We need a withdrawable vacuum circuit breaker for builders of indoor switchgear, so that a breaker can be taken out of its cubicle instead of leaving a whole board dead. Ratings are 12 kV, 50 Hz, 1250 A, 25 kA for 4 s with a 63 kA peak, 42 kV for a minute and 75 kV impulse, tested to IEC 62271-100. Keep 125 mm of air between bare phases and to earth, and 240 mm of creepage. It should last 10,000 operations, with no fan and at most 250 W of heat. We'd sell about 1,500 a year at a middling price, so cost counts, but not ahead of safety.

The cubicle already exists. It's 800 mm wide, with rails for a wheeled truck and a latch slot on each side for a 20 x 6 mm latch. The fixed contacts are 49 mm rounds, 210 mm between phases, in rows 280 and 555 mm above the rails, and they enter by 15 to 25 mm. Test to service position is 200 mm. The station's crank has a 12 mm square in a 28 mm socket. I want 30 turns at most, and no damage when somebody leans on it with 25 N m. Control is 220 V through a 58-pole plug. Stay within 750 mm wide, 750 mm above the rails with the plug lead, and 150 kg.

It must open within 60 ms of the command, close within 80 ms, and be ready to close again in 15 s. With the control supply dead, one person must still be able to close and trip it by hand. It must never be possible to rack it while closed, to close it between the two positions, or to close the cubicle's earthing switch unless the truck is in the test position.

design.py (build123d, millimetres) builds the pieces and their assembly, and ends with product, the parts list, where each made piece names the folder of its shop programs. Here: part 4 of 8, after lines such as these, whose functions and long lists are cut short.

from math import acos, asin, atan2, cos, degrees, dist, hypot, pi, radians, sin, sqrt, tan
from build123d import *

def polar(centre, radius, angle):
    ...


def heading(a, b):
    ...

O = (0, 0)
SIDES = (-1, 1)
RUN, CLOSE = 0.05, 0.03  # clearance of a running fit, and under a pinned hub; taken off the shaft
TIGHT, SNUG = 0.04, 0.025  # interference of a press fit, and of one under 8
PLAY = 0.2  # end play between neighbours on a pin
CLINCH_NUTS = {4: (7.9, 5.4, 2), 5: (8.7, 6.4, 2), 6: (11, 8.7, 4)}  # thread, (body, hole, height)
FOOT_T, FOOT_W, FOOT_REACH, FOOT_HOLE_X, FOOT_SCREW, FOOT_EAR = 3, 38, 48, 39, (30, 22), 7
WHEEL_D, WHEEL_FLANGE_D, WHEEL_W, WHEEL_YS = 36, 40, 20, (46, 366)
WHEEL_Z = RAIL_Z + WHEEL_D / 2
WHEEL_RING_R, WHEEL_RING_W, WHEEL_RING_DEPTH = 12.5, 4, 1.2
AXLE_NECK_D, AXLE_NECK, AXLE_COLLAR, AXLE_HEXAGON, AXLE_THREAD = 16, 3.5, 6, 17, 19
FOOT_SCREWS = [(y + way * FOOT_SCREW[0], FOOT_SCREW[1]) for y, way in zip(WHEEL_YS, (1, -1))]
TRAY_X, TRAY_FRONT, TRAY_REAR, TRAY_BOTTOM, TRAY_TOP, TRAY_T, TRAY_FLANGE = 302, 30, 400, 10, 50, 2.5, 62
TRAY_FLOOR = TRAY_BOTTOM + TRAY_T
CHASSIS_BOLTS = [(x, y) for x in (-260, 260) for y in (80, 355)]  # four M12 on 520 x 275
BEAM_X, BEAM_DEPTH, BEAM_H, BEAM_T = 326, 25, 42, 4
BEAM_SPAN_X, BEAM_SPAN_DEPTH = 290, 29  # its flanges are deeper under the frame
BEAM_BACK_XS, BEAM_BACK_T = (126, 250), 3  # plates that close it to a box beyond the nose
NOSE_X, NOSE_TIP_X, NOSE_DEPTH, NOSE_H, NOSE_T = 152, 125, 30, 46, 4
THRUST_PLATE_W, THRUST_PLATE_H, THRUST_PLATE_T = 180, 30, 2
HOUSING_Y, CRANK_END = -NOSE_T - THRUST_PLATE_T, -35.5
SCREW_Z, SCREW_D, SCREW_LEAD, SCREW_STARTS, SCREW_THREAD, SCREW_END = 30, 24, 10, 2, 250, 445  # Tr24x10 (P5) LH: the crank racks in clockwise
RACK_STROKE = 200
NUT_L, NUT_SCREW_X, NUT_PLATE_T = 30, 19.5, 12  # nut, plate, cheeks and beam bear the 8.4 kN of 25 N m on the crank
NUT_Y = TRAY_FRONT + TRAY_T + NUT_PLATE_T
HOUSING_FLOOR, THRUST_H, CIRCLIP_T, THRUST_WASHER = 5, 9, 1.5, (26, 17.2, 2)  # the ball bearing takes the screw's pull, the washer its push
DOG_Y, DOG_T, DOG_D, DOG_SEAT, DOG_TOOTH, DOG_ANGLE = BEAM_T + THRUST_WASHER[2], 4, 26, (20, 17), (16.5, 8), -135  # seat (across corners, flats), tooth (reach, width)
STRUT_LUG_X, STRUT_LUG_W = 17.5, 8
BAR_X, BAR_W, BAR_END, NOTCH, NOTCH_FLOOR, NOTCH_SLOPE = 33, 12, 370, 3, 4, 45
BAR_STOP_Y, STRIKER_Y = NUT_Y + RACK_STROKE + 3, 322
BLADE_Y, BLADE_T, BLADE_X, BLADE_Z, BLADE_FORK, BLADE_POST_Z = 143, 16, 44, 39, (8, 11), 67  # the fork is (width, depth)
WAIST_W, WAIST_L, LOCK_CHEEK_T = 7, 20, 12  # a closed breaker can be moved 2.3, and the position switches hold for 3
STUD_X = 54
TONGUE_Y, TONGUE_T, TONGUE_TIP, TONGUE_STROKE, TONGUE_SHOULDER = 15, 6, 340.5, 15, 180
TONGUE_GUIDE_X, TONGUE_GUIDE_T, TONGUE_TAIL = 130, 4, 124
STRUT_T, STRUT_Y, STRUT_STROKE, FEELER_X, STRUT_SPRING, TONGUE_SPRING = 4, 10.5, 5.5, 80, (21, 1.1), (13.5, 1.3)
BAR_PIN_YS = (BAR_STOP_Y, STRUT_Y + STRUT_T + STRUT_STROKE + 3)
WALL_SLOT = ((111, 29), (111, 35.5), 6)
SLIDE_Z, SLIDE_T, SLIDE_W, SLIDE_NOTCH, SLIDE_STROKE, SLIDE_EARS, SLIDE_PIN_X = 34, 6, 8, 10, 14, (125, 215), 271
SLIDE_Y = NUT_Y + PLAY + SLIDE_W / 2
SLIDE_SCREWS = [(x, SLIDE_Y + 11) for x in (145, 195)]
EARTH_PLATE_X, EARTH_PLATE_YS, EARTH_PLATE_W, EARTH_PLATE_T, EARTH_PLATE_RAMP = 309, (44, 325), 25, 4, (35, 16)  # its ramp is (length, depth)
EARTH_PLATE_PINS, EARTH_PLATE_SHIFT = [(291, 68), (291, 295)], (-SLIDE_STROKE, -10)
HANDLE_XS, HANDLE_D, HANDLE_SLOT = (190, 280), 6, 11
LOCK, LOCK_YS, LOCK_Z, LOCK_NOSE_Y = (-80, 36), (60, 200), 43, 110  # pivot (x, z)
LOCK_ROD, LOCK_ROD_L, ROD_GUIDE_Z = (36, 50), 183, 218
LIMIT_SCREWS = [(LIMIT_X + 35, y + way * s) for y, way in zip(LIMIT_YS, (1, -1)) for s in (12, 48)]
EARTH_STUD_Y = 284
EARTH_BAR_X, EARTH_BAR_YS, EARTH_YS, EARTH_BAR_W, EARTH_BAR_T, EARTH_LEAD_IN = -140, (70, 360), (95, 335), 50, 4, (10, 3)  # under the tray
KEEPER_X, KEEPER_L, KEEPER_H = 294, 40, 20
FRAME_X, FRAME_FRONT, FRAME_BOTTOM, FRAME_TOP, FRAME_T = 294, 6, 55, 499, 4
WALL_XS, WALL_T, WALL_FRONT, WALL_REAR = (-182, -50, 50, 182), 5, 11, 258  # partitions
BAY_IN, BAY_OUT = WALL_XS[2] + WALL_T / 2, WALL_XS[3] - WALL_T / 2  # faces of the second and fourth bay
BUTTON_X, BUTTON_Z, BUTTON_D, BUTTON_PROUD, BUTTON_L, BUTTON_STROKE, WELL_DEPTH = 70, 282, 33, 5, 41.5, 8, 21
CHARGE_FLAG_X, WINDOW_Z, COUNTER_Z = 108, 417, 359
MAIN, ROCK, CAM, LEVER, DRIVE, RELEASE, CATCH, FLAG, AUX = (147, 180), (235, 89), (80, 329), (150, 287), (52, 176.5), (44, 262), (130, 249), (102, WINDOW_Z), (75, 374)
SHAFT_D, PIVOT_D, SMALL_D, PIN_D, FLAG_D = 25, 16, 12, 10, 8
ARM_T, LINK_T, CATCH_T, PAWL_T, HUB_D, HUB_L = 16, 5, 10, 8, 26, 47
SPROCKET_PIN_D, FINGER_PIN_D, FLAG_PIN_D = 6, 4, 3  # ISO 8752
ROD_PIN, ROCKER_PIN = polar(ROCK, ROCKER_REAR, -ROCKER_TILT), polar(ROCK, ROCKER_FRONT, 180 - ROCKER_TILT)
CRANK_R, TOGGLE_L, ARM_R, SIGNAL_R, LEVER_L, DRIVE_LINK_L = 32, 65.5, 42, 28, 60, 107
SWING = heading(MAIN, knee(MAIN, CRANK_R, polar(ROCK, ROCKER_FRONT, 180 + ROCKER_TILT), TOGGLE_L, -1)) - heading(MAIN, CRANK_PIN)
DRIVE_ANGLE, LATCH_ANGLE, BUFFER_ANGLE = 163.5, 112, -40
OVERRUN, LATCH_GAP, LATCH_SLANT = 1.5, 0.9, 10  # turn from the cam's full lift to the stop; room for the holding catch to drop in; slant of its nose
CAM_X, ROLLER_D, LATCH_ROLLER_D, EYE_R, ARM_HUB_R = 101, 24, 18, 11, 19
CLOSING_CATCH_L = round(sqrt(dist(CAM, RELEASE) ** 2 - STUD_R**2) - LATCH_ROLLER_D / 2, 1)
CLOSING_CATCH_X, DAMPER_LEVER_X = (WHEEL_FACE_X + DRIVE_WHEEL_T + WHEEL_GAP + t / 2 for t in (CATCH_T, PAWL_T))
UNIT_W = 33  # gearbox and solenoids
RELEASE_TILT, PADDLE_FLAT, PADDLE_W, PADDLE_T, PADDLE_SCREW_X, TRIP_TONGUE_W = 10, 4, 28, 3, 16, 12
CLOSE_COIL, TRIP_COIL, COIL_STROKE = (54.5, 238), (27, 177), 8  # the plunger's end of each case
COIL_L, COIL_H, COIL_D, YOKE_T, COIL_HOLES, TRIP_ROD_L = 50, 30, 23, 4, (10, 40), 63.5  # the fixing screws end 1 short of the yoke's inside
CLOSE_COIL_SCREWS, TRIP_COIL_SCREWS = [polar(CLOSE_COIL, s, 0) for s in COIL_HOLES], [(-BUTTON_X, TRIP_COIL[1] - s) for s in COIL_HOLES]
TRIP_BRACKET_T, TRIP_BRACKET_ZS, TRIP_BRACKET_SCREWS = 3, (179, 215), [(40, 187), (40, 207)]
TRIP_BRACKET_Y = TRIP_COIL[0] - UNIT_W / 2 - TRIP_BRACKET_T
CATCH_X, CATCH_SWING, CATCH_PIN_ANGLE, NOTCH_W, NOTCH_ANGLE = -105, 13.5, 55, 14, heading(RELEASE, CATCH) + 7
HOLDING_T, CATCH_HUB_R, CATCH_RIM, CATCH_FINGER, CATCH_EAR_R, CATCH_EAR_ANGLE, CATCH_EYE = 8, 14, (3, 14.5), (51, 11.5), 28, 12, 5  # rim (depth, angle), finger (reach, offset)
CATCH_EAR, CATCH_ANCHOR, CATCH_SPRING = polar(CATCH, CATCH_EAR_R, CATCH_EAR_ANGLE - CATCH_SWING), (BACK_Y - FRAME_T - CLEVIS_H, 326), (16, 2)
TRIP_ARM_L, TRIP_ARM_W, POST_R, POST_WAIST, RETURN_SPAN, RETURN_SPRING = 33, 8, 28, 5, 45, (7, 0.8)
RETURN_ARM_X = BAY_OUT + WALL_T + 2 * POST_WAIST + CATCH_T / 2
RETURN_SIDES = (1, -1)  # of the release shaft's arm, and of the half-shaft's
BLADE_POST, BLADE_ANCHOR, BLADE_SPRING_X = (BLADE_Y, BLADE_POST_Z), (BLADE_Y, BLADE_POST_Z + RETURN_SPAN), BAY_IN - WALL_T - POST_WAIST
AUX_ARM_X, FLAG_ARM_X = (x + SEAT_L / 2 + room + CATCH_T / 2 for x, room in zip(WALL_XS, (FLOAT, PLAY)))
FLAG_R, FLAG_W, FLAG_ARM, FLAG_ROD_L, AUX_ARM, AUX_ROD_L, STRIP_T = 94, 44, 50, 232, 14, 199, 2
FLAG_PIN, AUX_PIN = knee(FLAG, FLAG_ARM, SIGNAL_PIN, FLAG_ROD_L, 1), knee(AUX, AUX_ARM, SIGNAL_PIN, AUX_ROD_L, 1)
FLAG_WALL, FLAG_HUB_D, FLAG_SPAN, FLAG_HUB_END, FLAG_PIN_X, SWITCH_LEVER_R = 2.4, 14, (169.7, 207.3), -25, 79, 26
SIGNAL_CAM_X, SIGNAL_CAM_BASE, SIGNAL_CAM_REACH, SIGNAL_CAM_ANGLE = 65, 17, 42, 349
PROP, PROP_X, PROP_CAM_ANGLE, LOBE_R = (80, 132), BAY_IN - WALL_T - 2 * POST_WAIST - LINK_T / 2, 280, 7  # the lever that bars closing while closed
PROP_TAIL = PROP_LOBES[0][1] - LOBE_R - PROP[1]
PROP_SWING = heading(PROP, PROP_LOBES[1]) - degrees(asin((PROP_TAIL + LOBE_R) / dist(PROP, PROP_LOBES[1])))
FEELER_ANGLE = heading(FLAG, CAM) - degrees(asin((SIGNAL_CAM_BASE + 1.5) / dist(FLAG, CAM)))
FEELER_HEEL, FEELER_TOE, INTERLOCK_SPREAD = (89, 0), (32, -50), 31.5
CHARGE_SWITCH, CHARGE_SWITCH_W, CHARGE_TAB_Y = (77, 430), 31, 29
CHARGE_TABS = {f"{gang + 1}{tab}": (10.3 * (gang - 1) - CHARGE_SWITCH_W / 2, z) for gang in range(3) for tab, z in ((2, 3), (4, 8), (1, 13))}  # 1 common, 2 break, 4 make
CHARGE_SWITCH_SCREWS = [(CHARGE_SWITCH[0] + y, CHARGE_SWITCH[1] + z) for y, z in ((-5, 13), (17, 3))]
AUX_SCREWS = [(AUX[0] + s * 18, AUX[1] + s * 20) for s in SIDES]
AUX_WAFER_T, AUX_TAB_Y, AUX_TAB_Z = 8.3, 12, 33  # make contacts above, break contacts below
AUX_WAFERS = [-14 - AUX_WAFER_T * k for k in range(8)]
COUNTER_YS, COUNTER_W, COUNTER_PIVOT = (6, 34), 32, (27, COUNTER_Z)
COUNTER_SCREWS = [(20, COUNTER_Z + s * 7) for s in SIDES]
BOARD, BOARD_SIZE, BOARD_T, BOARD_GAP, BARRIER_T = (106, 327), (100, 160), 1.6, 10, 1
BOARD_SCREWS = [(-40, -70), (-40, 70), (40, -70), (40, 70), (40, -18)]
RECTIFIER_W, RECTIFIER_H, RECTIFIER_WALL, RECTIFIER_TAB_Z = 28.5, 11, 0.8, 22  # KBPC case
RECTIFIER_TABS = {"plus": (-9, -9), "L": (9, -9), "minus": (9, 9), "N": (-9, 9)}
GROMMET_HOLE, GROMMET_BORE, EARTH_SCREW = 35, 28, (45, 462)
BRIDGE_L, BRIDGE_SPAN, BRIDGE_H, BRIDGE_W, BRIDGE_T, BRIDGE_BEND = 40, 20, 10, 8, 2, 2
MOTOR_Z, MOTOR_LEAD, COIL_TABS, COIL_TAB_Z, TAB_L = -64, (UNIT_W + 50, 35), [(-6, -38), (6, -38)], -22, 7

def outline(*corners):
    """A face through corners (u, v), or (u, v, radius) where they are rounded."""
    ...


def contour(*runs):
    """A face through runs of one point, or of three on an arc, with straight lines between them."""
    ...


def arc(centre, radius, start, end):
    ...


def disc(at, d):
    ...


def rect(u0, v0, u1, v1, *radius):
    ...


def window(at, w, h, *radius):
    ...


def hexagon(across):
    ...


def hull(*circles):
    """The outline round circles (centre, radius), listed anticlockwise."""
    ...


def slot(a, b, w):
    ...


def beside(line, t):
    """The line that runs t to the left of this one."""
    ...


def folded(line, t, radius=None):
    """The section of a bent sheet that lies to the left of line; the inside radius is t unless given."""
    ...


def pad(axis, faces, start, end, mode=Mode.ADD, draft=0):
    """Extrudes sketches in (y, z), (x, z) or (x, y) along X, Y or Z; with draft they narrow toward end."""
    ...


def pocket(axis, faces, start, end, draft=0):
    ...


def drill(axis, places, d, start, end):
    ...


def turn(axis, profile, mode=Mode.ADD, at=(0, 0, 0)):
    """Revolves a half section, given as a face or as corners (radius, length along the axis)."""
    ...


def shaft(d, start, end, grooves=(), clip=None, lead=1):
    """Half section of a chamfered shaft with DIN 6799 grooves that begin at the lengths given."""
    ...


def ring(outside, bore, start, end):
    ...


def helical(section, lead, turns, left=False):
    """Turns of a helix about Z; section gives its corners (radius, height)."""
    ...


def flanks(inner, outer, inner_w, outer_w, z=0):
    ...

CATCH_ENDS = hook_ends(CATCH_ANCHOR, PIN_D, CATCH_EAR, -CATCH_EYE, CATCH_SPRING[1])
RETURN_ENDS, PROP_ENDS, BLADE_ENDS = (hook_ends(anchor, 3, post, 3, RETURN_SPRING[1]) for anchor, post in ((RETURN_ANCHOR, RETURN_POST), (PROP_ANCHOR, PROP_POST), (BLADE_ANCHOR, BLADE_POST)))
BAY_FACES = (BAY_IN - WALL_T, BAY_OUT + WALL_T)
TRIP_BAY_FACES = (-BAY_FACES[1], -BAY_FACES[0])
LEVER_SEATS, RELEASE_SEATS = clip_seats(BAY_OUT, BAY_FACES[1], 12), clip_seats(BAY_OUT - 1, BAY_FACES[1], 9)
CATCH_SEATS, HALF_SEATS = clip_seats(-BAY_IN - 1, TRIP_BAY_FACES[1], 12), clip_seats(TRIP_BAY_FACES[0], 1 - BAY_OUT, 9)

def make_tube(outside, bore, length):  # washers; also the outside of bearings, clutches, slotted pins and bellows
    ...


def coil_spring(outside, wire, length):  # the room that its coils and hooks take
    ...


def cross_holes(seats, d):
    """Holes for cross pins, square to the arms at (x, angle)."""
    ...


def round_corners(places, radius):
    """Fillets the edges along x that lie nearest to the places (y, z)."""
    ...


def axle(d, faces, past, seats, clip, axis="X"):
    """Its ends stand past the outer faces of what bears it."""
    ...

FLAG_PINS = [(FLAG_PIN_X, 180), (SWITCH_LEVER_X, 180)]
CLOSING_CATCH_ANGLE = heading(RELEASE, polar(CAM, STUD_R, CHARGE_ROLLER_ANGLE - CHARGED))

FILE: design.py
FINGER_PINS = [(CLOSING_CATCH_X, RELEASE, CLOSING_CATCH_ANGLE), (LOCK_ROD[0], RELEASE, -INTERLOCK_SPREAD), *[(s * RETURN_ARM_X, RELEASE, 270) for s in RETURN_SIDES]]
CATCH_PIN = (CATCH_X, CATCH, CATCH_PIN_ANGLE - CATCH_SWING)


def paddle_seat(x):
    """A flat toward the front with two M4 holes."""
    pocket("X", rect(-SMALL_D, -SMALL_D, -PADDLE_FLAT, SMALL_D), x - PADDLE_W / 2 - 0.5, x + PADDLE_W / 2 + 0.5)
    drill("Y", [(x + s * PADDLE_SCREW_X / 2, 0) for s in SIDES], 4, -SMALL_D, SMALL_D)


def make_release_shaft():
    with BuildPart() as part:
        turn("X", shaft(SMALL_D - RUN, LOCK_ROD[0] - 6, RETURN_ARM_X + 6, RELEASE_SEATS, 9, 0.5))
        paddle_seat(BUTTON_X)
        cross_holes([(x, angle - RELEASE_TILT) for x, _, angle in FINGER_PINS[:3]], FINGER_PIN_D)
    return part.part


def make_catch_shaft():
    plain = axle(PIVOT_D, TRIP_BAY_FACES, 4, CATCH_SEATS, 12)
    with BuildPart() as part:
        add(plain)
        cross_holes([(CATCH_X, CATCH_PIN[2])], FINGER_PIN_D)
    return part.part


def make_half_shaft():
    """The holding catch's tail passes through its notch only when it is turned."""
    with BuildPart() as part:
        turn("X", shaft(SMALL_D - RUN, -RETURN_ARM_X - 6, TRIP_BAY_FACES[1] + 2, HALF_SEATS, 9, 0.5))
        cross_holes([(-RETURN_ARM_X, 270)], FINGER_PIN_D)
        paddle_seat(-BUTTON_X)
        pocket("X", Rot(0, 0, NOTCH_ANGLE) * rect(0, -SMALL_D, SMALL_D, SMALL_D), CATCH_X - NOTCH_W / 2, CATCH_X + NOTCH_W / 2)
    return part.part


def make_closing_plate():
    with BuildPart() as part:
        pad("Y", rect(-PADDLE_W / 2, -32, PADDLE_W / 2, 28, 3), -PADDLE_FLAT - PADDLE_T, -PADDLE_FLAT)
        drill("Y", [(s * PADDLE_SCREW_X / 2, 0) for s in SIDES], 4.5, -SMALL_D, 0)
    return part.part


def make_trip_plate():
    """Narrow, so that the half-shaft turns quickly."""
    with BuildPart() as part:
        pad("X", folded([(-26, -15), (-PADDLE_FLAT, -15), (-PADDLE_FLAT, 28)], PADDLE_T), -TRIP_TONGUE_W / 2, TRIP_TONGUE_W / 2)
        fillet(part.edges().filter_by(Axis.Y).group_by(Axis.Z)[-1] + part.edges().filter_by(Axis.Z).group_by(Axis.Y)[0], 3)
        pad("Y", window(O, PADDLE_W, 12, 3), -PADDLE_FLAT - PADDLE_T, -PADDLE_FLAT)
        drill("Y", [(s * PADDLE_SCREW_X / 2, 0) for s in SIDES], 4.5, -SMALL_D, 0)
    return part.part


def finger(length, *posts):
    """A lever that is cross-pinned on a shaft of 12; its end is an arc about the shaft."""
    half = TRIP_ARM_W / 2
    tip = degrees(asin(half / length))
    with BuildPart() as part:
        pad("X", contour(arc(O, 10, 60, 300), [(16, -half)], arc(O, length, -tip, tip), [(16, half)]), -CATCH_T / 2, CATCH_T / 2)
        round_corners([(16, s * half) for s in SIDES], 8)
        pocket("X", [disc(O, SMALL_D)] + [disc((r, 0), 4) for r in posts], -CATCH_T / 2, CATCH_T / 2)
        cross_holes([O], FINGER_PIN_D)
    return part.part


def make_closing_catch():
    return finger(CLOSING_CATCH_L)


def make_interlock_finger():
    """The interlock lever props its upper arm; from 1 off an end position the raised interlock rod stands in the way of the lower. Sketched as it stands."""
    half, face, toe = TRIP_ARM_W / 2, LOCK_ROD[1] + 3.7 - RELEASE[0], LOCK_Z + TRAY_T + LOCK_ROD_L + 2 - RELEASE[1]
    tip, back = degrees(asin(half / TRIP_ARM_L)), face + TRIP_ARM_W
    crooks = [(face, toe + 9), (back, -half)]
    with BuildPart() as part:
        pad("X", Rot(0, 0, INTERLOCK_SPREAD) * contour(arc(O, 10, 60, 232), crooks[:1], [(face, toe)], [(back, toe + 4)], crooks[1:], arc(O, TRIP_ARM_L, -tip, tip), [(16, half)]), -CATCH_T / 2, CATCH_T / 2)
        round_corners([polar(O, hypot(*at), heading(O, at) + INTERLOCK_SPREAD) for at in (*crooks, (16, half))], 3)
        drill("X", [O], SMALL_D, -CATCH_T / 2, CATCH_T / 2)
        cross_holes([O], FINGER_PIN_D)
    return part.part


def make_return_arm():
    return finger(TRIP_ARM_L, POST_R)


def make_interlock_lever():
    """Drawn as it stands while the breaker is closed: its head props the interlock finger. On opening, a cam presses its tail down."""
    head = RELEASE[1] - TRIP_ARM_W / 2 - 0.8 - PROP[1]

    def tail(along, up, radius):
        return (*polar(polar(O, up, PROP_SWING + 90), along, PROP_SWING), radius)

    with BuildPart() as part:
        pad("X", outline((-9, -11, 9), tail(104, -3, 3), tail(104, PROP_TAIL, 3), tail(12, PROP_TAIL, 8), (3, head, 2), (-9, head, 1), (-9, head - 12, 2), (-5, head - 18, 4),
                         (-5, 24, 10), (-9, 12, 10)), -LINK_T / 2, LINK_T / 2)
        pocket("X", [disc(O, PIN_D), disc(polar(O, POST_R, PROP_SWING), 4)], -LINK_T / 2, LINK_T / 2)
    return part.part


PROP_COLLAR = 2 * POST_WAIST - PLAY
PROP_CLIP = PROP_COLLAR + LINK_T + 2 * PLAY


def make_interlock_stud():
    r = PIN_D / 2
    with BuildPart() as part:
        turn("Z", [(0, -WALL_T), (r - 0.4, -WALL_T), (r + TIGHT / 2, 1 - WALL_T), (r + TIGHT / 2, 0), (8, 0), (8, PROP_COLLAR - 0.5), (7.5, PROP_COLLAR), (0, PROP_COLLAR)])
        turn("Z", shaft(PIN_D - RUN, 0, PROP_CLIP + 2.6, [PROP_CLIP], 8, 0.4))
    return part.part


def make_spring_post():
    seat, waist = 2 + SNUG / 2, POST_WAIST
    with BuildPart() as part:
        turn("Z", [(0, -WALL_T), (1.7, -WALL_T), (seat, 1 - WALL_T), (seat, 0), (2.5, 0), (2.5, waist - 1.5), (1.5, waist - 0.7), (1.5, waist + 0.7), (2.5, waist + 1.5), (2.5, waist + 3), (0, waist + 3)])
    return part.part


def make_return_spring():
    return coil_spring(*RETURN_SPRING, dist(*RETURN_ENDS))


def make_catch_spring():
    return coil_spring(*CATCH_SPRING, dist(*CATCH_ENDS))


LATCH_CLOSED = polar(MAIN, ARM_R, LATCH_ANGLE + SWING)

def make_holding_catch():
    """Drawn as it lies when latched: the nose props the main shaft's roller, the tail bears up against the half-shaft. As it drops in, its finger lands on the roller."""
    way, reach, (depth, span), (length, offset) = heading(CATCH, LATCH_CLOSED), dist(CATCH, RELEASE) - 0.6, CATCH_RIM, CATCH_FINGER
    top, ear = heading(CATCH, RELEASE) + degrees(6.2 / reach), polar(O, CATCH_EAR_R, CATCH_EAR_ANGLE)

    def along(angle, out, across):
        return polar(polar(O, out, angle), across, angle + 90)

    touch = polar((dist(CATCH, LATCH_CLOSED), 0), LATCH_ROLLER_D / 2 + LATCH_GAP, 180 + LATCH_SLANT)  # the thrust passes beside the pivot and turns the catch out
    crook, edge = (along(way, *polar(touch, s, 90 + LATCH_SLANT)) for s in (-(offset + touch[1]) / cos(radians(LATCH_SLANT)), 2.5))
    necks, fork = [along(top + span / 2, reach - 2 * depth, s * 2.5) for s in SIDES], along(top + span / 2, 18, 6)
    finger_tip = [along(way, length, -offset - 4), along(way, length, -offset)]
    with BuildPart() as part:
        pad("X", contour(arc(ear, CATCH_EYE / 2 + 3, CATCH_EAR_ANGLE - 62, CATCH_EAR_ANGLE + 72), arc(O, CATCH_HUB_R, CATCH_EAR_ANGLE + 72, 155), [necks[0]], [polar(O, reach - depth, top)],
                         arc(O, reach, top, top + span), [polar(O, reach - depth, top + span)], [necks[1]], [fork], [along(way, 36, -offset - 6)], finger_tip[:1], finger_tip[1:], [crook], [edge],
                         [polar(O, 22, way + 28)]), -HOLDING_T / 2, HOLDING_T / 2)
        round_corners([*necks, fork, crook, polar(O, CATCH_HUB_R, 155)], 4.5)
        round_corners(finger_tip, 1.5)
        pocket("X", [disc(O, PIVOT_D), disc(ear, CATCH_EYE)], -HOLDING_T / 2, HOLDING_T / 2)
        cross_holes([(0, CATCH_PIN_ANGLE)], FINGER_PIN_D)
    return part.part


def make_solenoid_case():
    """Open yoke round a taped coil; the plunger leaves along +y. Tapped on both sides."""
    with BuildPart() as part:
        pad("Z", rect(-UNIT_W / 2, -COIL_L, UNIT_W / 2, 0, 3), -COIL_H / 2, COIL_H / 2)
        pocket("Z", rect(YOKE_T - UNIT_W / 2, YOKE_T - COIL_L, UNIT_W / 2 - YOKE_T, -YOKE_T), -COIL_H / 2, COIL_H / 2)
        pad("Y", disc(O, COIL_D), YOKE_T - COIL_L, -YOKE_T)
        pad("Z", window((0, COIL_TABS[0][1]), 19, 11, 1), 0, -COIL_H / 2)  # carries the tabs
        pad("Z", [window(at, 0.8, 6.3) for at in COIL_TABS], -COIL_H / 2, COIL_TAB_Z)
        drill("Y", [O], 6.1, -COIL_L, 0)
        for s in SIDES:
            drill("X", [(-y, 0) for y in COIL_HOLES], 4, s * UNIT_W / 2, s * (UNIT_W / 2 - YOKE_T))  # M4
    return part.part


def plunger(*tip):
    heel = -COIL_L - COIL_STROKE
    with BuildPart() as part:
        turn("Y", [(0, heel - 3), (6, heel - 3), (6, heel), (3, heel), (3, 0), (4, 0), *tip])
    return part.part


def make_solenoid_plunger():
    return plunger((4, 9, 3), (0, 9))


def make_trip_plunger():
    return plunger((4, 4), (3, 4), (3, TRIP_ROD_L, 2.5), (0, TRIP_ROD_L))


def make_trip_bracket():
    """Screwed to one partition; the trip solenoid hangs on its leg."""
    t, front, (low, high), rear, end = TRIP_BRACKET_T, TRIP_BRACKET_Y, TRIP_BRACKET_ZS, TRIP_BRACKET_SCREWS[0][0] + 9, -BUTTON_X - 17
    with BuildPart() as part:
        pad("Z", folded([(end, front), (-BAY_IN, front), (-BAY_IN, rear)], t), low, high)
        pad("Y", rect(end, TRIP_COIL_SCREWS[1][1] - 8, -BUTTON_X + 10, high - 5, 3), front, front + t)
        pocket("Y", [slot((x, z - 1.5), (x, z + 1.5), 4.5) for x, z in TRIP_COIL_SCREWS], front, front + t)  # to set the plunger's reach
        drill("X", TRIP_BRACKET_SCREWS, 5.5, -BAY_IN - t, -BAY_IN)
    return part.part


FLAG_ROOTS = (FLAG_ARM_X - FLAG_WALL / 2, SIGNAL_CAM_X - CHARGE_FLAG_X - FLAG_WALL / 2)  # where each flag's web leaves its hub


def flag_dish(root):
    """The left side of a flag's web as (radius, x), from the hub to the face."""
    return [(FLAG_HUB_D, root), (FLAG_R - 8, -FLAG_W / 2)]


def flag_sector(start, root, end):
    """Hub, dished web and curved face of a flag; the upper half of the face stands behind the window."""
    half, web = FLAG_W / 2, [(FLAG_D / 2 + 1, root), *flag_dish(root)]
    turn("X", [*web, (FLAG_R, -half), (FLAG_R - 0.45, half), (FLAG_R - 2.15, half), (FLAG_R - 2.6, FLAG_WALL - half, 1), *[(r, x + FLAG_WALL) for r, x in web[::-1]]])
    pad("X", outline(O, *[polar(O, 1.2 * FLAG_R, a) for a in FLAG_SPAN]), root, half, Mode.INTERSECT, 0.6)
    for tip in (start, end):
        pad("X", disc(O, FLAG_HUB_D), root, tip, draft=1)


def make_position_flag():
    pin, start, root = polar(O, FLAG_ARM, heading(FLAG, FLAG_PIN)), 0.3 - BAY_FACES[0], FLAG_ROOTS[0]
    with BuildPart() as part:
        flag_sector(start, root, FLAG_HUB_END)
        pad("X", slot(O, pin, 9), root, root + FLAG_WALL)
        for s in SIDES:
            pad("X", disc(pin, 10.5), root, FLAG_ARM_X + s * CATCH_T / 2, draft=1)
        pocket("X", [disc(O, FLAG_D + 0.2), disc(pin, 5)], start, FLAG_HUB_END)
    return part.part


def charge_flag_moulding():
    start, root, end, cam = BAY_IN + 2 - CHARGE_FLAG_X, FLAG_ROOTS[1], FLAG_PIN_X + 6 - CHARGE_FLAG_X, SIGNAL_CAM_X - CHARGE_FLAG_X
    toe = polar(FEELER_HEEL, *FEELER_TOE)
    with BuildPart(mode=Mode.PRIVATE) as part:
        flag_sector(start, root, end)
        for s in SIDES:
            pad("X", Rot(0, 0, FEELER_ANGLE) * folded(beside([O, FEELER_HEEL, toe], -1.5), 3, 1), root, cam + s * CATCH_T / 2, draft=1)
        pad("X", Rot(0, 0, FEELER_ANGLE) * outline(O, (0, -6), (30, -10), (82, -9), polar(toe, -2, FEELER_TOE[1]), FEELER_HEEL), root, root + FLAG_WALL)
        drill("X", [O], FLAG_D, start, end)
    return part.part


def make_charge_flag():
    """Its feeler lies on the signal cam; the toe makes it rise steeply past dead centre, where the motor is to be cut."""
    with BuildPart() as part:
        add(charge_flag_moulding())
        cross_holes([(FLAG_PIN_X - CHARGE_FLAG_X, FLAG_PINS[0][1])], FLAG_PIN_D)
    return part.part


def make_switch_lever():
    """Presses the charge switch when the springs are charged."""
    with BuildPart() as part:
        pad("X", hull((O, 8), ((SWITCH_LEVER_R, 0), 3)), -PAWL_T / 2, PAWL_T / 2)
        drill("X", [O], FLAG_D, -PAWL_T / 2, PAWL_T / 2)
        cross_holes([O], FLAG_PIN_D)
    return part.part


def make_charge_switch():
    """Three microswitches side by side over one plunger; the origin is over the plunger, on the partition."""
    w = CHARGE_SWITCH_W
    with BuildPart() as part:
        pad("X", rect(-8, 0, 20, 16, 2), -w, 0)
        pad("Y", [window(at, 6.3, 0.8) for at in CHARGE_TABS.values()], 20, CHARGE_TAB_Y)
        pocket("Z", window((-w / 2, 0), w - 4.8, 3.2), 0, 9)
        drill("X", [(y - CHARGE_SWITCH[0], z - CHARGE_SWITCH[1]) for y, z in CHARGE_SWITCH_SCREWS], 3.2, -w, 0)
    return part.part


def make_charge_plunger():
    with BuildPart() as part:
        pad("X", outline((-1.5, 5), (1.5, 5), (1.5, -5.4, 1), (-1.5, -5.4, 1)), 2.5 - CHARGE_SWITCH_W, -2.5)
    return part.part


def make_auxiliary_switch():
    with BuildPart() as part:
        pad("X", window(O, 50, 56, 5), 0, -6)
        pad("X", window(O, 40, 46, 3), -6, -80)
        for x in AUX_WAFERS:
            pad("X", window(O, 44, 50, 4), x - AUX_WAFER_T / 2 + 0.4, x + AUX_WAFER_T / 2 - 0.4)
        pad("X", window(O, 50, 56, 5), -80, -84)
        pad("Z", [window((x, s * AUX_TAB_Y), 0.8, 6.3) for x in AUX_WAFERS for s in SIDES], -AUX_TAB_Z, AUX_TAB_Z)  # tabs
        drill("X", [O], 8.1, -6, -84)
        drill("X", [(y - AUX[0], z - AUX[1]) for y, z in AUX_SCREWS], 4, 0, -6)  # M4
    return part.part


def make_auxiliary_rotor():
    """The switch's spindle with its crank."""
    x = AUX_ARM_X + BAY_IN
    with BuildPart() as part:
        pad("X", disc(O, 8), x, -6)
        pad("X", hull((O, 8), ((AUX_ARM, 0), 6)), x - CATCH_T / 2, x + CATCH_T / 2)
        drill("X", [(AUX_ARM, 0)], 4, x - CATCH_T / 2, x + CATCH_T / 2)  # M4
    return part.part


def make_counter():
    front, rear = COUNTER_YS
    with BuildPart() as part:
        pad("Y", window(O, COUNTER_W, 22, 2), front, rear)
        pocket("Y", window(O, 22, 7), front, front + 1)
        drill("X", [(COUNTER_PIVOT[0], 0)], 4.1, 4, COUNTER_W / 2)
        drill("Y", [(-10, 0), (0, 0)], 4, rear - 10, rear)  # M4
    return part.part


def make_counter_lever():
    with BuildPart() as part:
        pad("X", disc(O, 4), 4, COUNTER_W / 2 + 1)
        pad("X", hull((O, 4), ((20, 0), 2)), COUNTER_W / 2 + 1, COUNTER_W / 2 + 3)
    return part.part


def make_counter_bracket():
    x, rear = -BAY_FACES[0], COUNTER_YS[1] + STRIP_T
    with BuildPart() as part:
        pad("Z", folded([(8, rear), (x, rear), (x, WALL_FRONT + 2)], STRIP_T), -13, 13)
        drill("X", [(y, z - COUNTER_Z) for y, z in COUNTER_SCREWS], 4.5, x, x + STRIP_T)
        drill("Y", [(-10, 0), (0, 0)], 4.5, rear - STRIP_T, rear)
    return part.part


# ---------------------------------------------------------------- board and wiring

def make_control_board():
    """The bare board for three varistors, and the anti-pump relay with its rectifier and two resistors."""
    with BuildPart() as part:
        pad("Z", window(O, *BOARD_SIZE), 0, BOARD_T)
        drill("Z", BOARD_SCREWS, 4.3, 0, BOARD_T)
    return part.part


def make_board_barrier():
    """Keeps a finger in the side plate's holes from the board's underside."""
    with BuildPart() as part:
        pad("Z", window(O, BOARD_SIZE[0] + 8, BOARD_SIZE[1] + 8, 4), 0, BARRIER_T)
        drill("Z", BOARD_SCREWS, 4.5, 0, BARRIER_T)
    return part.part


def make_rectifier_case():
    with BuildPart() as part:
        pad("Z", window(O, RECTIFIER_W, RECTIFIER_W, 3), 0, RECTIFIER_H)
        offset(amount=-RECTIFIER_WALL, openings=part.faces().sort_by(Axis.Z)[-1])
        drill("Z", [O], 5.3, 0, RECTIFIER_WALL)
    return part.part


def make_rectifier():
    """The resin in which diodes and tabs are potted; it insulates them from the case."""
    width = RECTIFIER_W - 2 * RECTIFIER_WALL
    with BuildPart() as part:
        pad("Z", window(O, width, width, 3 - RECTIFIER_WALL), RECTIFIER_WALL, RECTIFIER_H)
        pad("Z", [window(at, 0.8, 6.3) for at in RECTIFIER_TABS.values()], RECTIFIER_H, RECTIFIER_TAB_Z)
        drill("Z", [O], 5.3, 0, RECTIFIER_H)
    return part.part


def make_board_spacer():
    with BuildPart() as part:
        pad("Z", hexagon(7), 0, BOARD_GAP)
        pad("Z", disc(O, 4), 0, -BARRIER_T - FRAME_T)  # M4
        drill("Z", [O], 4, 2, BOARD_GAP)  # M4
    return part.part


def make_tie_bridge():
    """The bundle lies along its top, and the tie passes under it."""
    foot, span, top = BRIDGE_L / 2, BRIDGE_SPAN / 2 - BRIDGE_T, BRIDGE_H - BRIDGE_T
    with BuildPart() as part:
        pad("Y", folded([(-foot, 0), (-span, 0), (-span, top), (span, top), (span, 0), (foot, 0)], BRIDGE_T, BRIDGE_BEND), -BRIDGE_W / 2, BRIDGE_W / 2)
    return part.part


def make_grommet(wall):
    bore, groove, rim, lip = GROMMET_BORE / 2, GROMMET_HOLE / 2, GROMMET_HOLE / 2 + 2, wall / 2 + 2.5
    half = [(groove, wall / 2), (rim, wall / 2), (rim, lip, 2), (bore, lip, 2)]
    with BuildPart() as part:
        turn("Z", half + [(r, -z, *more) for r, z, *more in half[::-1]])
    return part.part


# ---------------------------------------------------------------- chassis

def make_tray():
    t, x, bend = TRAY_T, TRAY_X, 2 * TRAY_T
    with BuildPart() as part:
        pad("Y", folded([(-x, TRAY_TOP), (-x, TRAY_BOTTOM), (x, TRAY_BOTTOM), (x, TRAY_TOP)], t), TRAY_FRONT + bend + 0.5, TRAY_REAR - bend - 0.5)
        pad("X", folded([(TRAY_FRONT, TRAY_TOP), (TRAY_FRONT, TRAY_BOTTOM), (TRAY_REAR, TRAY_BOTTOM), (TRAY_REAR, TRAY_TOP)], t), -x + bend + 0.5, x - bend - 0.5)
        drill("Z", CHASSIS_BOLTS, 32, TRAY_BOTTOM, TRAY_FLOOR)  # the socket's way to the bolts
        pocket("Z", window((-200, 330), 50, 60, 8), TRAY_BOTTOM, TRAY_FLOOR)
        drill("Z", LIMIT_SCREWS + SLIDE_SCREWS, CLINCH_NUTS[4][1], TRAY_BOTTOM, TRAY_FLOOR)
        drill("X", [(y, WHEEL_Z) for y in WHEEL_YS], 10.2, -x, x)
        drill("X", FOOT_SCREWS, CLINCH_NUTS[6][1], -x, x)
        drill("Z", [(EARTH_BAR_X, y) for y in EARTH_YS], 9, TRAY_BOTTOM, TRAY_FLOOR)
        pocket("X", [disc((EARTH_STUD_Y, SCREW_Z), 9), slot(*WALL_SLOT)], x - t, x)
        pocket("Y", [disc((0, SCREW_Z), SCREW_D + 1)] + [disc((s * NUT_SCREW_X, SCREW_Z), 6.6) for s in SIDES] + [window((s * BAR_X, SCREW_Z), BAR_W + 3, BAR_W + 2) for s in SIDES], TRAY_FRONT, TRAY_FRONT + t)
        drill("Y", [(0, SCREW_Z)], 18, TRAY_REAR - t, TRAY_REAR)
    return part.part


def pin_track(at, shift, play):
    """The slot in which a pin of 6 goes that far, from one end to the other."""
    way = heading(O, shift)
    return slot(polar(at, play, way), polar(at, hypot(*shift) - play, way), 6 + 2 * play)


def make_tray_rail():
    """Welded to a side wall and to both end walls; the frame is bolted to it. On the right, its slots guide the earthing plate."""
    with BuildPart() as part:
        pad("Z", rect(TRAY_X - TRAY_FLANGE, TRAY_FRONT + TRAY_T, TRAY_X - TRAY_T, TRAY_REAR - TRAY_T), -TRAY_T / 2, TRAY_T / 2)  # too wide to fold in from the wall
        pocket("Z", [slot((x, y - 2.5), (x, y + 2.5), 13) for x, y in CHASSIS_BOLTS if x > 0], -TRAY_T / 2, TRAY_T / 2)  # 13 x 18
        pocket("Z", [pin_track(at, EARTH_PLATE_SHIFT, 0.1) for at in EARTH_PLATE_PINS] + [pin_track((SLIDE_PIN_X, SLIDE_Y), (-SLIDE_STROKE, 0), 1)], -TRAY_T / 2, TRAY_T / 2)
    return part.part


def make_wheel():
    r = WHEEL_D / 2
    with BuildPart() as part:
        turn("Z", [(6, 0), (WHEEL_FLANGE_D / 2, 0), (WHEEL_FLANGE_D / 2, 2.5), (r, 4), (r, WHEEL_W - 1), (r - 1, WHEEL_W), (6, WHEEL_W)])
        turn("Z", disc((WHEEL_RING_R, WHEEL_W + WHEEL_RING_W / 2 - WHEEL_RING_DEPTH), WHEEL_RING_W), Mode.SUBTRACT)
    return part.part


AXLE_CLIP = AXLE_COLLAR + WHEEL_W + 2 * PLAY


def make_wheel_axle():
    """Its neck bears on the tray, and lies loose in the fork of a shipping foot."""
    with BuildPart() as part:
        turn("Z", shaft(SMALL_D - RUN, 0, AXLE_CLIP + 4, [AXLE_CLIP], 9))
        pad("Z", disc(O, AXLE_NECK_D), 0, AXLE_NECK)
        pad("Z", hexagon(AXLE_HEXAGON), AXLE_NECK, AXLE_COLLAR)
        turn("Z", shaft(10, -AXLE_THREAD, 1))  # M10
    return part.part


def shipping_foot(way):
    """Holds the truck to its pallet. With the one screw out, the truck is lifted from the fork."""
    half, (screw, z) = FOOT_W / 2, FOOT_SCREW
    with BuildPart() as part:
        pad("Y", folded([(0, WHEEL_Z + 14), (0, 0), (FOOT_REACH, 0)], FOOT_T), -half, half)
        fillet(part.edges().filter_by(Axis.Z).group_by(Axis.X)[-1] + part.edges().filter_by(Axis.X).group_by(Axis.Z)[-1], 3)
        pad("X", slot((0, z), (way * screw, z), 2 * FOOT_EAR), 0, FOOT_T)
        pocket("X", [slot((0, WHEEL_Z), (0, TRAY_TOP), AXLE_NECK_D + 0.3), disc((way * screw, z), 6.6)], 0, FOOT_T)
        drill("Z", [(FOOT_HOLE_X, 0)], 9, 0, FOOT_T)
    return part.part


def make_shipping_foot():
    return shipping_foot(1)


def make_opposite_foot():
    return shipping_foot(-1)


def make_rail_keeper():
    """Runs under the lip of the cubicle's rail, so that the truck can't tip."""
    with BuildPart() as part:
        pad("Y", window(O, KEEPER_L, KEEPER_H, 1.5), 0, FOOT_T)
    return part.part


def make_earthing_bar():
    """The earth contact on the cubicle's floor runs up its end and wipes its face over the whole stroke; nothing else on the truck enters that track. z = 0 is the face."""
    (front, rear), (long, deep), t = EARTH_BAR_YS, EARTH_LEAD_IN, EARTH_BAR_T
    with BuildPart() as part:
        pad("X", outline((front, -t), (rear, -t), (rear, -deep), (rear - long, 0), (front + long, 0), (front, -deep)), -EARTH_BAR_W / 2, EARTH_BAR_W / 2)
        drill("Z", [(0, y) for y in EARTH_YS], 8, -t, 0)
    return part.part


def nose_holes():
    """For the lead screw, the guide bars' screws and the door studs."""
    return [disc(O, 18)] + [disc((s * x, 0), d) for s in SIDES for x, d in ((BAR_X, 6.6), (STUD_X, 5.5))]


def make_beam():
    """Its ends, which bear the tongues, are welded to the flanges."""
    t, half, bend, spare = BEAM_T, BEAM_H / 2, 2 * BEAM_T, (HANDLE_SLOT - HANDLE_D) / 2
    with BuildPart() as part:
        pad("X", folded([(BEAM_DEPTH, half), (0, half), (0, -half), (BEAM_DEPTH, -half)], t), -BEAM_X + bend + 1, BEAM_X - bend - 1)
        for depth, x in ((BEAM_DEPTH, BEAM_X), (BEAM_SPAN_DEPTH, BEAM_SPAN_X)):
            pad("X", [rect(bend + 1, z, depth, z + t) for z in (-half, half - t)], -x, x)
        pad("Z", folded([(-BEAM_X, BEAM_DEPTH), (-BEAM_X, 0), (BEAM_X, 0), (BEAM_X, BEAM_DEPTH)], t), -half + bend + 0.5, half - bend - 0.5)
        pad("Z", [rect(x, bend + 1, x + t, BEAM_DEPTH) for x in (-BEAM_X, BEAM_X - t)], -half + t + 0.5, half - t - 0.5)
        pocket("X", window((TONGUE_Y + TONGUE_T / 2, 0), TONGUE_T + 0.4, 20.4), -BEAM_X, BEAM_X)
        pocket("Y", [slot((s * (x - TONGUE_STROKE + spare), 0), (s * (x - spare), 0), HANDLE_SLOT) for s in SIDES for x in HANDLE_XS], 0, t)
        pocket("Y", [slot((140, 0), (160, 0), 6), *nose_holes()], 0, t)
    return part.part


def make_beam_back():
    """Welded between the beam's flanges; the inner handle screw goes in through its hole."""
    half = BEAM_H / 2 - BEAM_T
    with BuildPart() as part:
        pad("Y", rect(BEAM_BACK_XS[0], -half, BEAM_BACK_XS[1], half), -BEAM_BACK_T, 0)
        drill("Y", [(HANDLE_XS[0], 0)], 11, -BEAM_BACK_T, 0)
    return part.part


def make_beam_nose():
    """Welded back to back with the beam along both bends, so that the two bend as one."""
    t, half = NOSE_T, NOSE_H / 2
    with BuildPart() as part:
        pad("X", folded([(-NOSE_DEPTH, -half), (0, -half), (0, half), (-NOSE_DEPTH, half)], t), -NOSE_X, NOSE_X)
        pocket("Z", [outline((s * NOSE_X, -2 * t), (s * NOSE_TIP_X, -NOSE_DEPTH), (s * NOSE_X, -NOSE_DEPTH)) for s in SIDES], -half, half)
        pocket("Y", [disc((140, 0), 7), *nose_holes()], -t, 0)
    return part.part


def make_thrust_plate():
    """Spreads the screw's pull over the beam's nose."""
    with BuildPart() as part:
        pad("Y", window(O, THRUST_PLATE_W, THRUST_PLATE_H, 4), 0, THRUST_PLATE_T)
        pocket("Y", nose_holes(), 0, THRUST_PLATE_T)
    return part.part


def make_screw_housing():
    """Takes the screw's thrust bearing and guides the crank's socket of 28; z points to the front."""
    mouth = NOSE_DEPTH + HOUSING_Y + 0.5
    with BuildPart() as part:
        pad("Z", hull(((-BAR_X, 0), 9), ((0, -1), 15), ((BAR_X, 0), 9), ((0, 1), 15)), 0, HOUSING_FLOOR)
        turn("Z", [(0, 3), (18.5, 3), (18.5, mouth, 1), (21, mouth), (21, mouth + 5, 1.5), (0, mouth + 5)])
        fillet([edge for edge in part.edges().filter_by(GeomType.CIRCLE).filter_by_position(Axis.Z, HOUSING_FLOOR, HOUSING_FLOOR + 1) if edge.radius > 18], 1)
        turn("Z", [(0, HOUSING_FLOOR), (15.6, HOUSING_FLOOR, 0.6), (15.6, mouth + 5), (0, mouth + 5)], Mode.SUBTRACT)
        pocket("Z", [disc(O, 17)] + [disc((s * BAR_X, 0), 6.6) for s in SIDES], 0, HOUSING_FLOOR)
    return part.part


def make_door_stud():
    """Meets the interlock of the cubicle's door."""
    with BuildPart() as part:
        turn("Z", [(0, 0), (6.5, 0), (6.5, 3), (4.5, 3), (4.5, 25), (7.5, 26), (7.5, 35, 2), (0, 35)])
        drill("Z", [O], 5, 0, 11)  # M5
        drill("Z", [O], 4.2, 0, 14)
    return part.part


SCREW_CLIP = HOUSING_Y - HOUSING_FLOOR - THRUST_H - CIRCLIP_T  # DIN 471, 17 x 1.5
THREAD_ENDS, THREAD_CHAMFER = (TRAY_FRONT + 8, TRAY_FRONT + SCREW_THREAD - 2), 3
THREAD_PITCH, THREAD_SLOPE = SCREW_LEAD / SCREW_STARTS, 2 * tan(radians(15))
THREAD_ROOT, THREAD_MOUTH = (THREAD_PITCH / 2 + 0.1 + s * 1.5 * THREAD_SLOPE for s in SIDES)


def lead_screw_core():
    r, end = SCREW_D / 2, TRAY_FRONT + SCREW_THREAD
    with BuildPart(mode=Mode.PRIVATE) as part:
        turn("Z", shaft(17 - RUN, CRANK_END, DOG_Y + 2))
        turn("Z", ring(18, 16.2, SCREW_CLIP - 0.05, SCREW_CLIP + CIRCLIP_T + 0.05), Mode.SUBTRACT)
        turn("Z", [(0, DOG_Y), (DOG_SEAT[0] / 2, DOG_Y), (DOG_SEAT[0] / 2, DOG_Y + DOG_T), (r, DOG_Y + DOG_T), (r, BEAM_DEPTH - 2), (14, BEAM_DEPTH - 2), (14, TRAY_FRONT),
                   (9, TRAY_FRONT), (9, end), (7, end + 2), (7, SCREW_END - 5), (4, SCREW_END), (0, SCREW_END)])
    return part.part


def thread_blank():
    """Both ends are chamfered to the root, so that the thread leaves no feather."""
    with BuildPart(mode=Mode.PRIVATE) as part:
        turn("Z", shaft(SCREW_D, *THREAD_ENDS, lead=THREAD_CHAMFER))
    return part.part


def make_lead_screw():
    """Along z, from the beam's front face."""
    r, depth = SCREW_D / 2, THREAD_PITCH / 2 + 0.25
    grooves = [turn_ for k in range(SCREW_STARTS) for turn_ in helical(flanks(r - depth, r + 0.25, THREAD_ROOT, THREAD_MOUTH, k * THREAD_PITCH), SCREW_LEAD, range(2, 29), left=True)]
    with BuildPart() as part:
        add(thread_blank())
        add(grooves, mode=Mode.SUBTRACT, clean=False)
        add(lead_screw_core())
        pocket("Z", disc(O, 20) - Rot(0, 0, 45) * window(O, 12, 12), CRANK_END, SCREW_CLIP - 2)  # square for the crank
        pocket("Z", disc(O, DOG_D) - Rot(0, 0, 45) * window(O, DOG_SEAT[1], DOG_SEAT[1]), DOG_Y, DOG_Y + DOG_T)
    return part.part


def make_screw_dog():
    """Turns with the screw. While a tongue is not home the strut can't spring back, and the tooth meets its lug within the first turn."""
    (corners, flats), (reach, wide) = DOG_SEAT, DOG_TOOTH
    with BuildPart() as part:
        pad("Y", [disc(O, DOG_D), (rect(0, -wide / 2, DOG_D, wide / 2) & disc(O, 2 * reach)).face()], 0, DOG_T)
        pocket("Y", (window(O, flats + PLAY, flats + PLAY) & disc(O, corners + PLAY)).face(), 0, DOG_T)
    return part.part


def make_thrust_washer():
    return make_tube(*THRUST_WASHER)


def make_screw_nut():
    """Along z, from the nut plate."""
    r, first = SCREW_D / 2, THREAD_PITCH / 2 - NUT_Y % THREAD_PITCH
    grooves = [turn_ for k in range(SCREW_STARTS) for turn_ in helical(flanks(r - 2.75, r + 0.25, THREAD_MOUTH, THREAD_ROOT, first + k * THREAD_PITCH), SCREW_LEAD, range(-1, 4), left=True)]
    with BuildPart() as part:
        pad("Z", rect(-26, -17, 26, 15), 0, NUT_L)
        drill("Z", [O], SCREW_D - THREAD_PITCH, 0, NUT_L)
        add(grooves, mode=Mode.SUBTRACT, clean=False)
        drill("Z", [(s * NUT_SCREW_X, 0) for s in SIDES], 6.6, 0, NUT_L)
    return part.part


def make_nut_plate():
    """Lies between the tray's front wall and the nut; it guides the bars, and stop pins and earthing slide bear on it."""
    with BuildPart() as part:
        pad("Y", rect(-52, -15, 52, 22, 3), 0, NUT_PLATE_T)
        pocket("Y", [disc(O, SCREW_D + 1)] + [disc((s * NUT_SCREW_X, 0), 6.6) for s in SIDES] + [window((s * BAR_X, 0), BAR_W + 3, BAR_W + 0.6, 1) for s in SIDES], 0, NUT_PLATE_T)
    return part.part


def make_lock_cheek():
    """Leads the nut's thrust into the tray's floor, and to the lock blade that runs in its slot."""
    nut, (front, rear), top, floor = NUT_Y + NUT_L, [BLADE_Y + s * (BLADE_T / 2 + 0.3) for s in SIDES], BLADE_Z + 24, BLADE_Z - 13
    with BuildPart() as part:
        pad("X", outline((nut, TRAY_FLOOR), (rear + 14, TRAY_FLOOR), (rear + 14, top - 8, 2), (rear + 6, top, 2), (rear, top, 2), (rear, floor, 0.5), (front, floor, 0.5), (front, top, 2),
                         (front - 10, top, 2), (front - 10, SCREW_Z + 10, 5), (nut, SCREW_Z + 10)), -LOCK_CHEEK_T / 2, LOCK_CHEEK_T / 2)
        drill("Y", [(0, SCREW_Z)], 6, nut, nut + 13)  # M6
        drill("Y", [(0, SCREW_Z)], 5, nut, nut + 16)
    return part.part


def lock_blade_blank():
    mouth, stem, arch, shoulder = BLADE_FORK[0] / 2, ARM_T / 2, SCREW_D / 2 + 2, BLADE_SPRING_X - POST_WAIST
    half = [(arch, BLADE_Z + 17, arch - 0.5), (arch, BLADE_Z), (BAR_X - mouth - 1.5, BLADE_Z), (BAR_X - mouth, BLADE_Z + 2), (BAR_X + mouth, BLADE_Z + 2), (BAR_X + mouth + 1.5, BLADE_Z),
            (BLADE_X, BLADE_Z), (BLADE_X, BLADE_POST_Z - 6, 2), (shoulder, BLADE_POST_Z - 6, 2), (shoulder, BLADE_POST_Z + 6, 2), (stem, BLADE_POST_Z + 6, 4), (stem, ROCKER_PIN[1] - PIN_D / 2, 2)]
    with BuildPart(mode=Mode.PRIVATE) as part:
        pad("Y", outline(*half, *[(-x, *more) for x, *more in half[::-1]]), -BLADE_T / 2, BLADE_T / 2)
    return part.part


def make_lock_blade():
    """Closing pushes its forks over the waists of the guide bars, and the truck can't be racked. Springs lift it after the middle rocker's pin, so that it can't hold back a trip."""
    (wide, deep), half, shoulder = BLADE_FORK, BLADE_T / 2, BLADE_SPRING_X - POST_WAIST
    with BuildPart() as part:
        add(lock_blade_blank())
        pocket("Y", [window((s * BAR_X, BLADE_Z), wide, 2 * deep) for s in SIDES], -half, half)
        for s in SIDES:
            turn("X", [O, (2, 0), (2, -s * 6.7), (0, -s * 7.9)], Mode.SUBTRACT, (s * shoulder, 0, BLADE_POST_Z))
    return part.part


def make_guide_bar():
    """Steadies the beam; at the two end positions a notch takes the lock plate, and a waist the lock blade."""
    half, floor, mouth = BAR_W / 2, NOTCH_FLOOR / 2, NOTCH_FLOOR / 2 + NOTCH / tan(radians(NOTCH_SLOPE))
    with BuildPart() as part:
        pad("Y", window(O, BAR_W, BAR_W), BEAM_T, BAR_END)
        pocket("X", [outline((y - mouth, half), (y - floor, half - NOTCH), (y + floor, half - NOTCH), (y + mouth, half)) for y in (LOCK_NOSE_Y, LOCK_NOSE_Y + RACK_STROKE)], -half, half)
        drill("Y", [O], 6, BEAM_T, BEAM_T + 11.5)  # M6
        drill("Y", [O], 5, BEAM_T, BEAM_T + 13.5)
        drill("Z", [(0, y) for y in BAR_PIN_YS], 6, -half, half)
        pocket("X", window((SLIDE_Y, SLIDE_Z - SCREW_Z), SLIDE_NOTCH, SLIDE_T + 1), -half, half)
        pocket("Z", [window((s * half, y), BAR_W - WAIST_W, WAIST_L) for s in SIDES for y in (BLADE_Y, BLADE_Y + RACK_STROKE)], -half, half)
        drill("X", [(STRIKER_Y, 0)], 6, -half, half)
    return part.part


def make_tongue():
    upper = [(TONGUE_TIP, 10, 4), (TONGUE_SHOULDER, 10), (TONGUE_SHOULDER, 4), (TONGUE_TAIL, 4, 1)]
    with BuildPart() as part:
        pad("Y", outline(*upper, *[(u, -v, *r) for u, v, *r in upper[::-1]]), -TONGUE_T / 2, TONGUE_T / 2)
        drill("Y", [(x, 0) for x in HANDLE_XS], 4.3, -TONGUE_T / 2, TONGUE_T / 2)
    return part.part


def make_tongue_guide():
    with BuildPart() as part:
        pad("X", rect(BEAM_T, -13, BEAM_DEPTH, 13), -TONGUE_GUIDE_T / 2, TONGUE_GUIDE_T / 2)
        pocket("X", window((TONGUE_Y + TONGUE_T / 2, 0), TONGUE_T + 0.4, 8.4), -TONGUE_GUIDE_T, TONGUE_GUIDE_T)
    return part.part


TONGUE_SPRING_X = TONGUE_GUIDE_X + TONGUE_GUIDE_T / 2
TONGUE_SPRING_L = TONGUE_SHOULDER - TONGUE_SPRING_X


def make_tongue_spring():
    return coil_spring(*TONGUE_SPRING, TONGUE_SPRING_L)


def make_tongue_strut():
    """Slides on the guide bars. Once the tray leaves the beam, it springs in between the tongues, and the handles can't be drawn."""
    quarter = [(TONGUE_TAIL - 1, 9, 2), (62, 9, 10), (46, 16.5, 10)]
    upper = quarter + [(-u, v, r) for u, v, r in quarter[::-1]]
    with BuildPart() as part:
        pad("Y", outline(*upper, *[(u, -v, r) for u, v, r in upper[::-1]]), 0, STRUT_T)
        pocket("Y", [disc(O, SCREW_D + 1)] + [window((s * BAR_X, 0), BAR_W + 0.6, BAR_W + 0.4) for s in SIDES], 0, STRUT_T)
        drill("Y", [(s * FEELER_X, 0) for s in SIDES], 6, 0, STRUT_T)
    return part.part


def make_strut_lug():
    with BuildPart() as part:
        pad("Y", window(O, STRUT_LUG_W, STRUT_LUG_W, 0.5), -DOG_T, 0)
    return part.part


def make_strut_spring():
    return coil_spring(*STRUT_SPRING, STRUT_Y - BEAM_T)

def make_earthing_plate():
    """The pusher of the cubicle's earthing switch faces its edge over the whole stroke. It goes in only with the earthing slide, and so only in the test position."""
    (front, rear), (long, deep), edge = EARTH_PLATE_YS, EARTH_PLATE_RAMP, EARTH_PLATE_X
    back, toe, waist = edge - EARTH_PLATE_W, SLIDE_PIN_X + 3, EARTH_PLATE_PINS[0][0]
    bay = [(back, 112, 3), (waist, 105, 3), (waist, 80, 3), (toe, 63, 3)]  # clears the frame's pad
    with BuildPart() as part:
        pad("Z", outline((toe, front, 2), (edge, front, 3), (edge, rear - long, 10), (edge - deep, rear, 3), (back, rear, 3), *bay), 0, EARTH_PLATE_T)
        drill("Z", EARTH_PLATE_PINS, 6, 0, EARTH_PLATE_T)
    return part.part


def make_earthing_slide():
    """Pushed into the right guide bar's notch, it bars racking in. Out of the test position the bar's flank stops it, and the earthing switch can't be closed."""
    point, seat = BAR_X + BAR_W / 2, SLIDE_EARS[1] + TONGUE_SPRING_L
    side = [(point + 1, SLIDE_W / 2, 1.5), (seat, SLIDE_W / 2), (seat, 8), (SLIDE_PIN_X + 8, 8, 3)]
    with BuildPart() as part:
        pad("Z", outline(*[(u, -v, *r) for u, v, *r in side], *side[::-1]), -SLIDE_T / 2, SLIDE_T / 2)
        drill("Z", [(SLIDE_PIN_X, 0)], 6, -SLIDE_T / 2, SLIDE_T / 2)
    return part.part


def make_slide_bracket():
    (left, right), low = SLIDE_EARS, TRAY_FLOOR - SLIDE_Z
    with BuildPart() as part:
        pad("Y", folded([(left, 7), (left, low), (right, low), (right, 7)], TRAY_T), -9, 18)
        pocket("X", window(O, SLIDE_W + 0.6, SLIDE_T + 0.3), left, right)
        drill("Z", [(x, y - SLIDE_Y) for x, y in SLIDE_SCREWS], 4.5, low, low + TRAY_T)
    return part.part
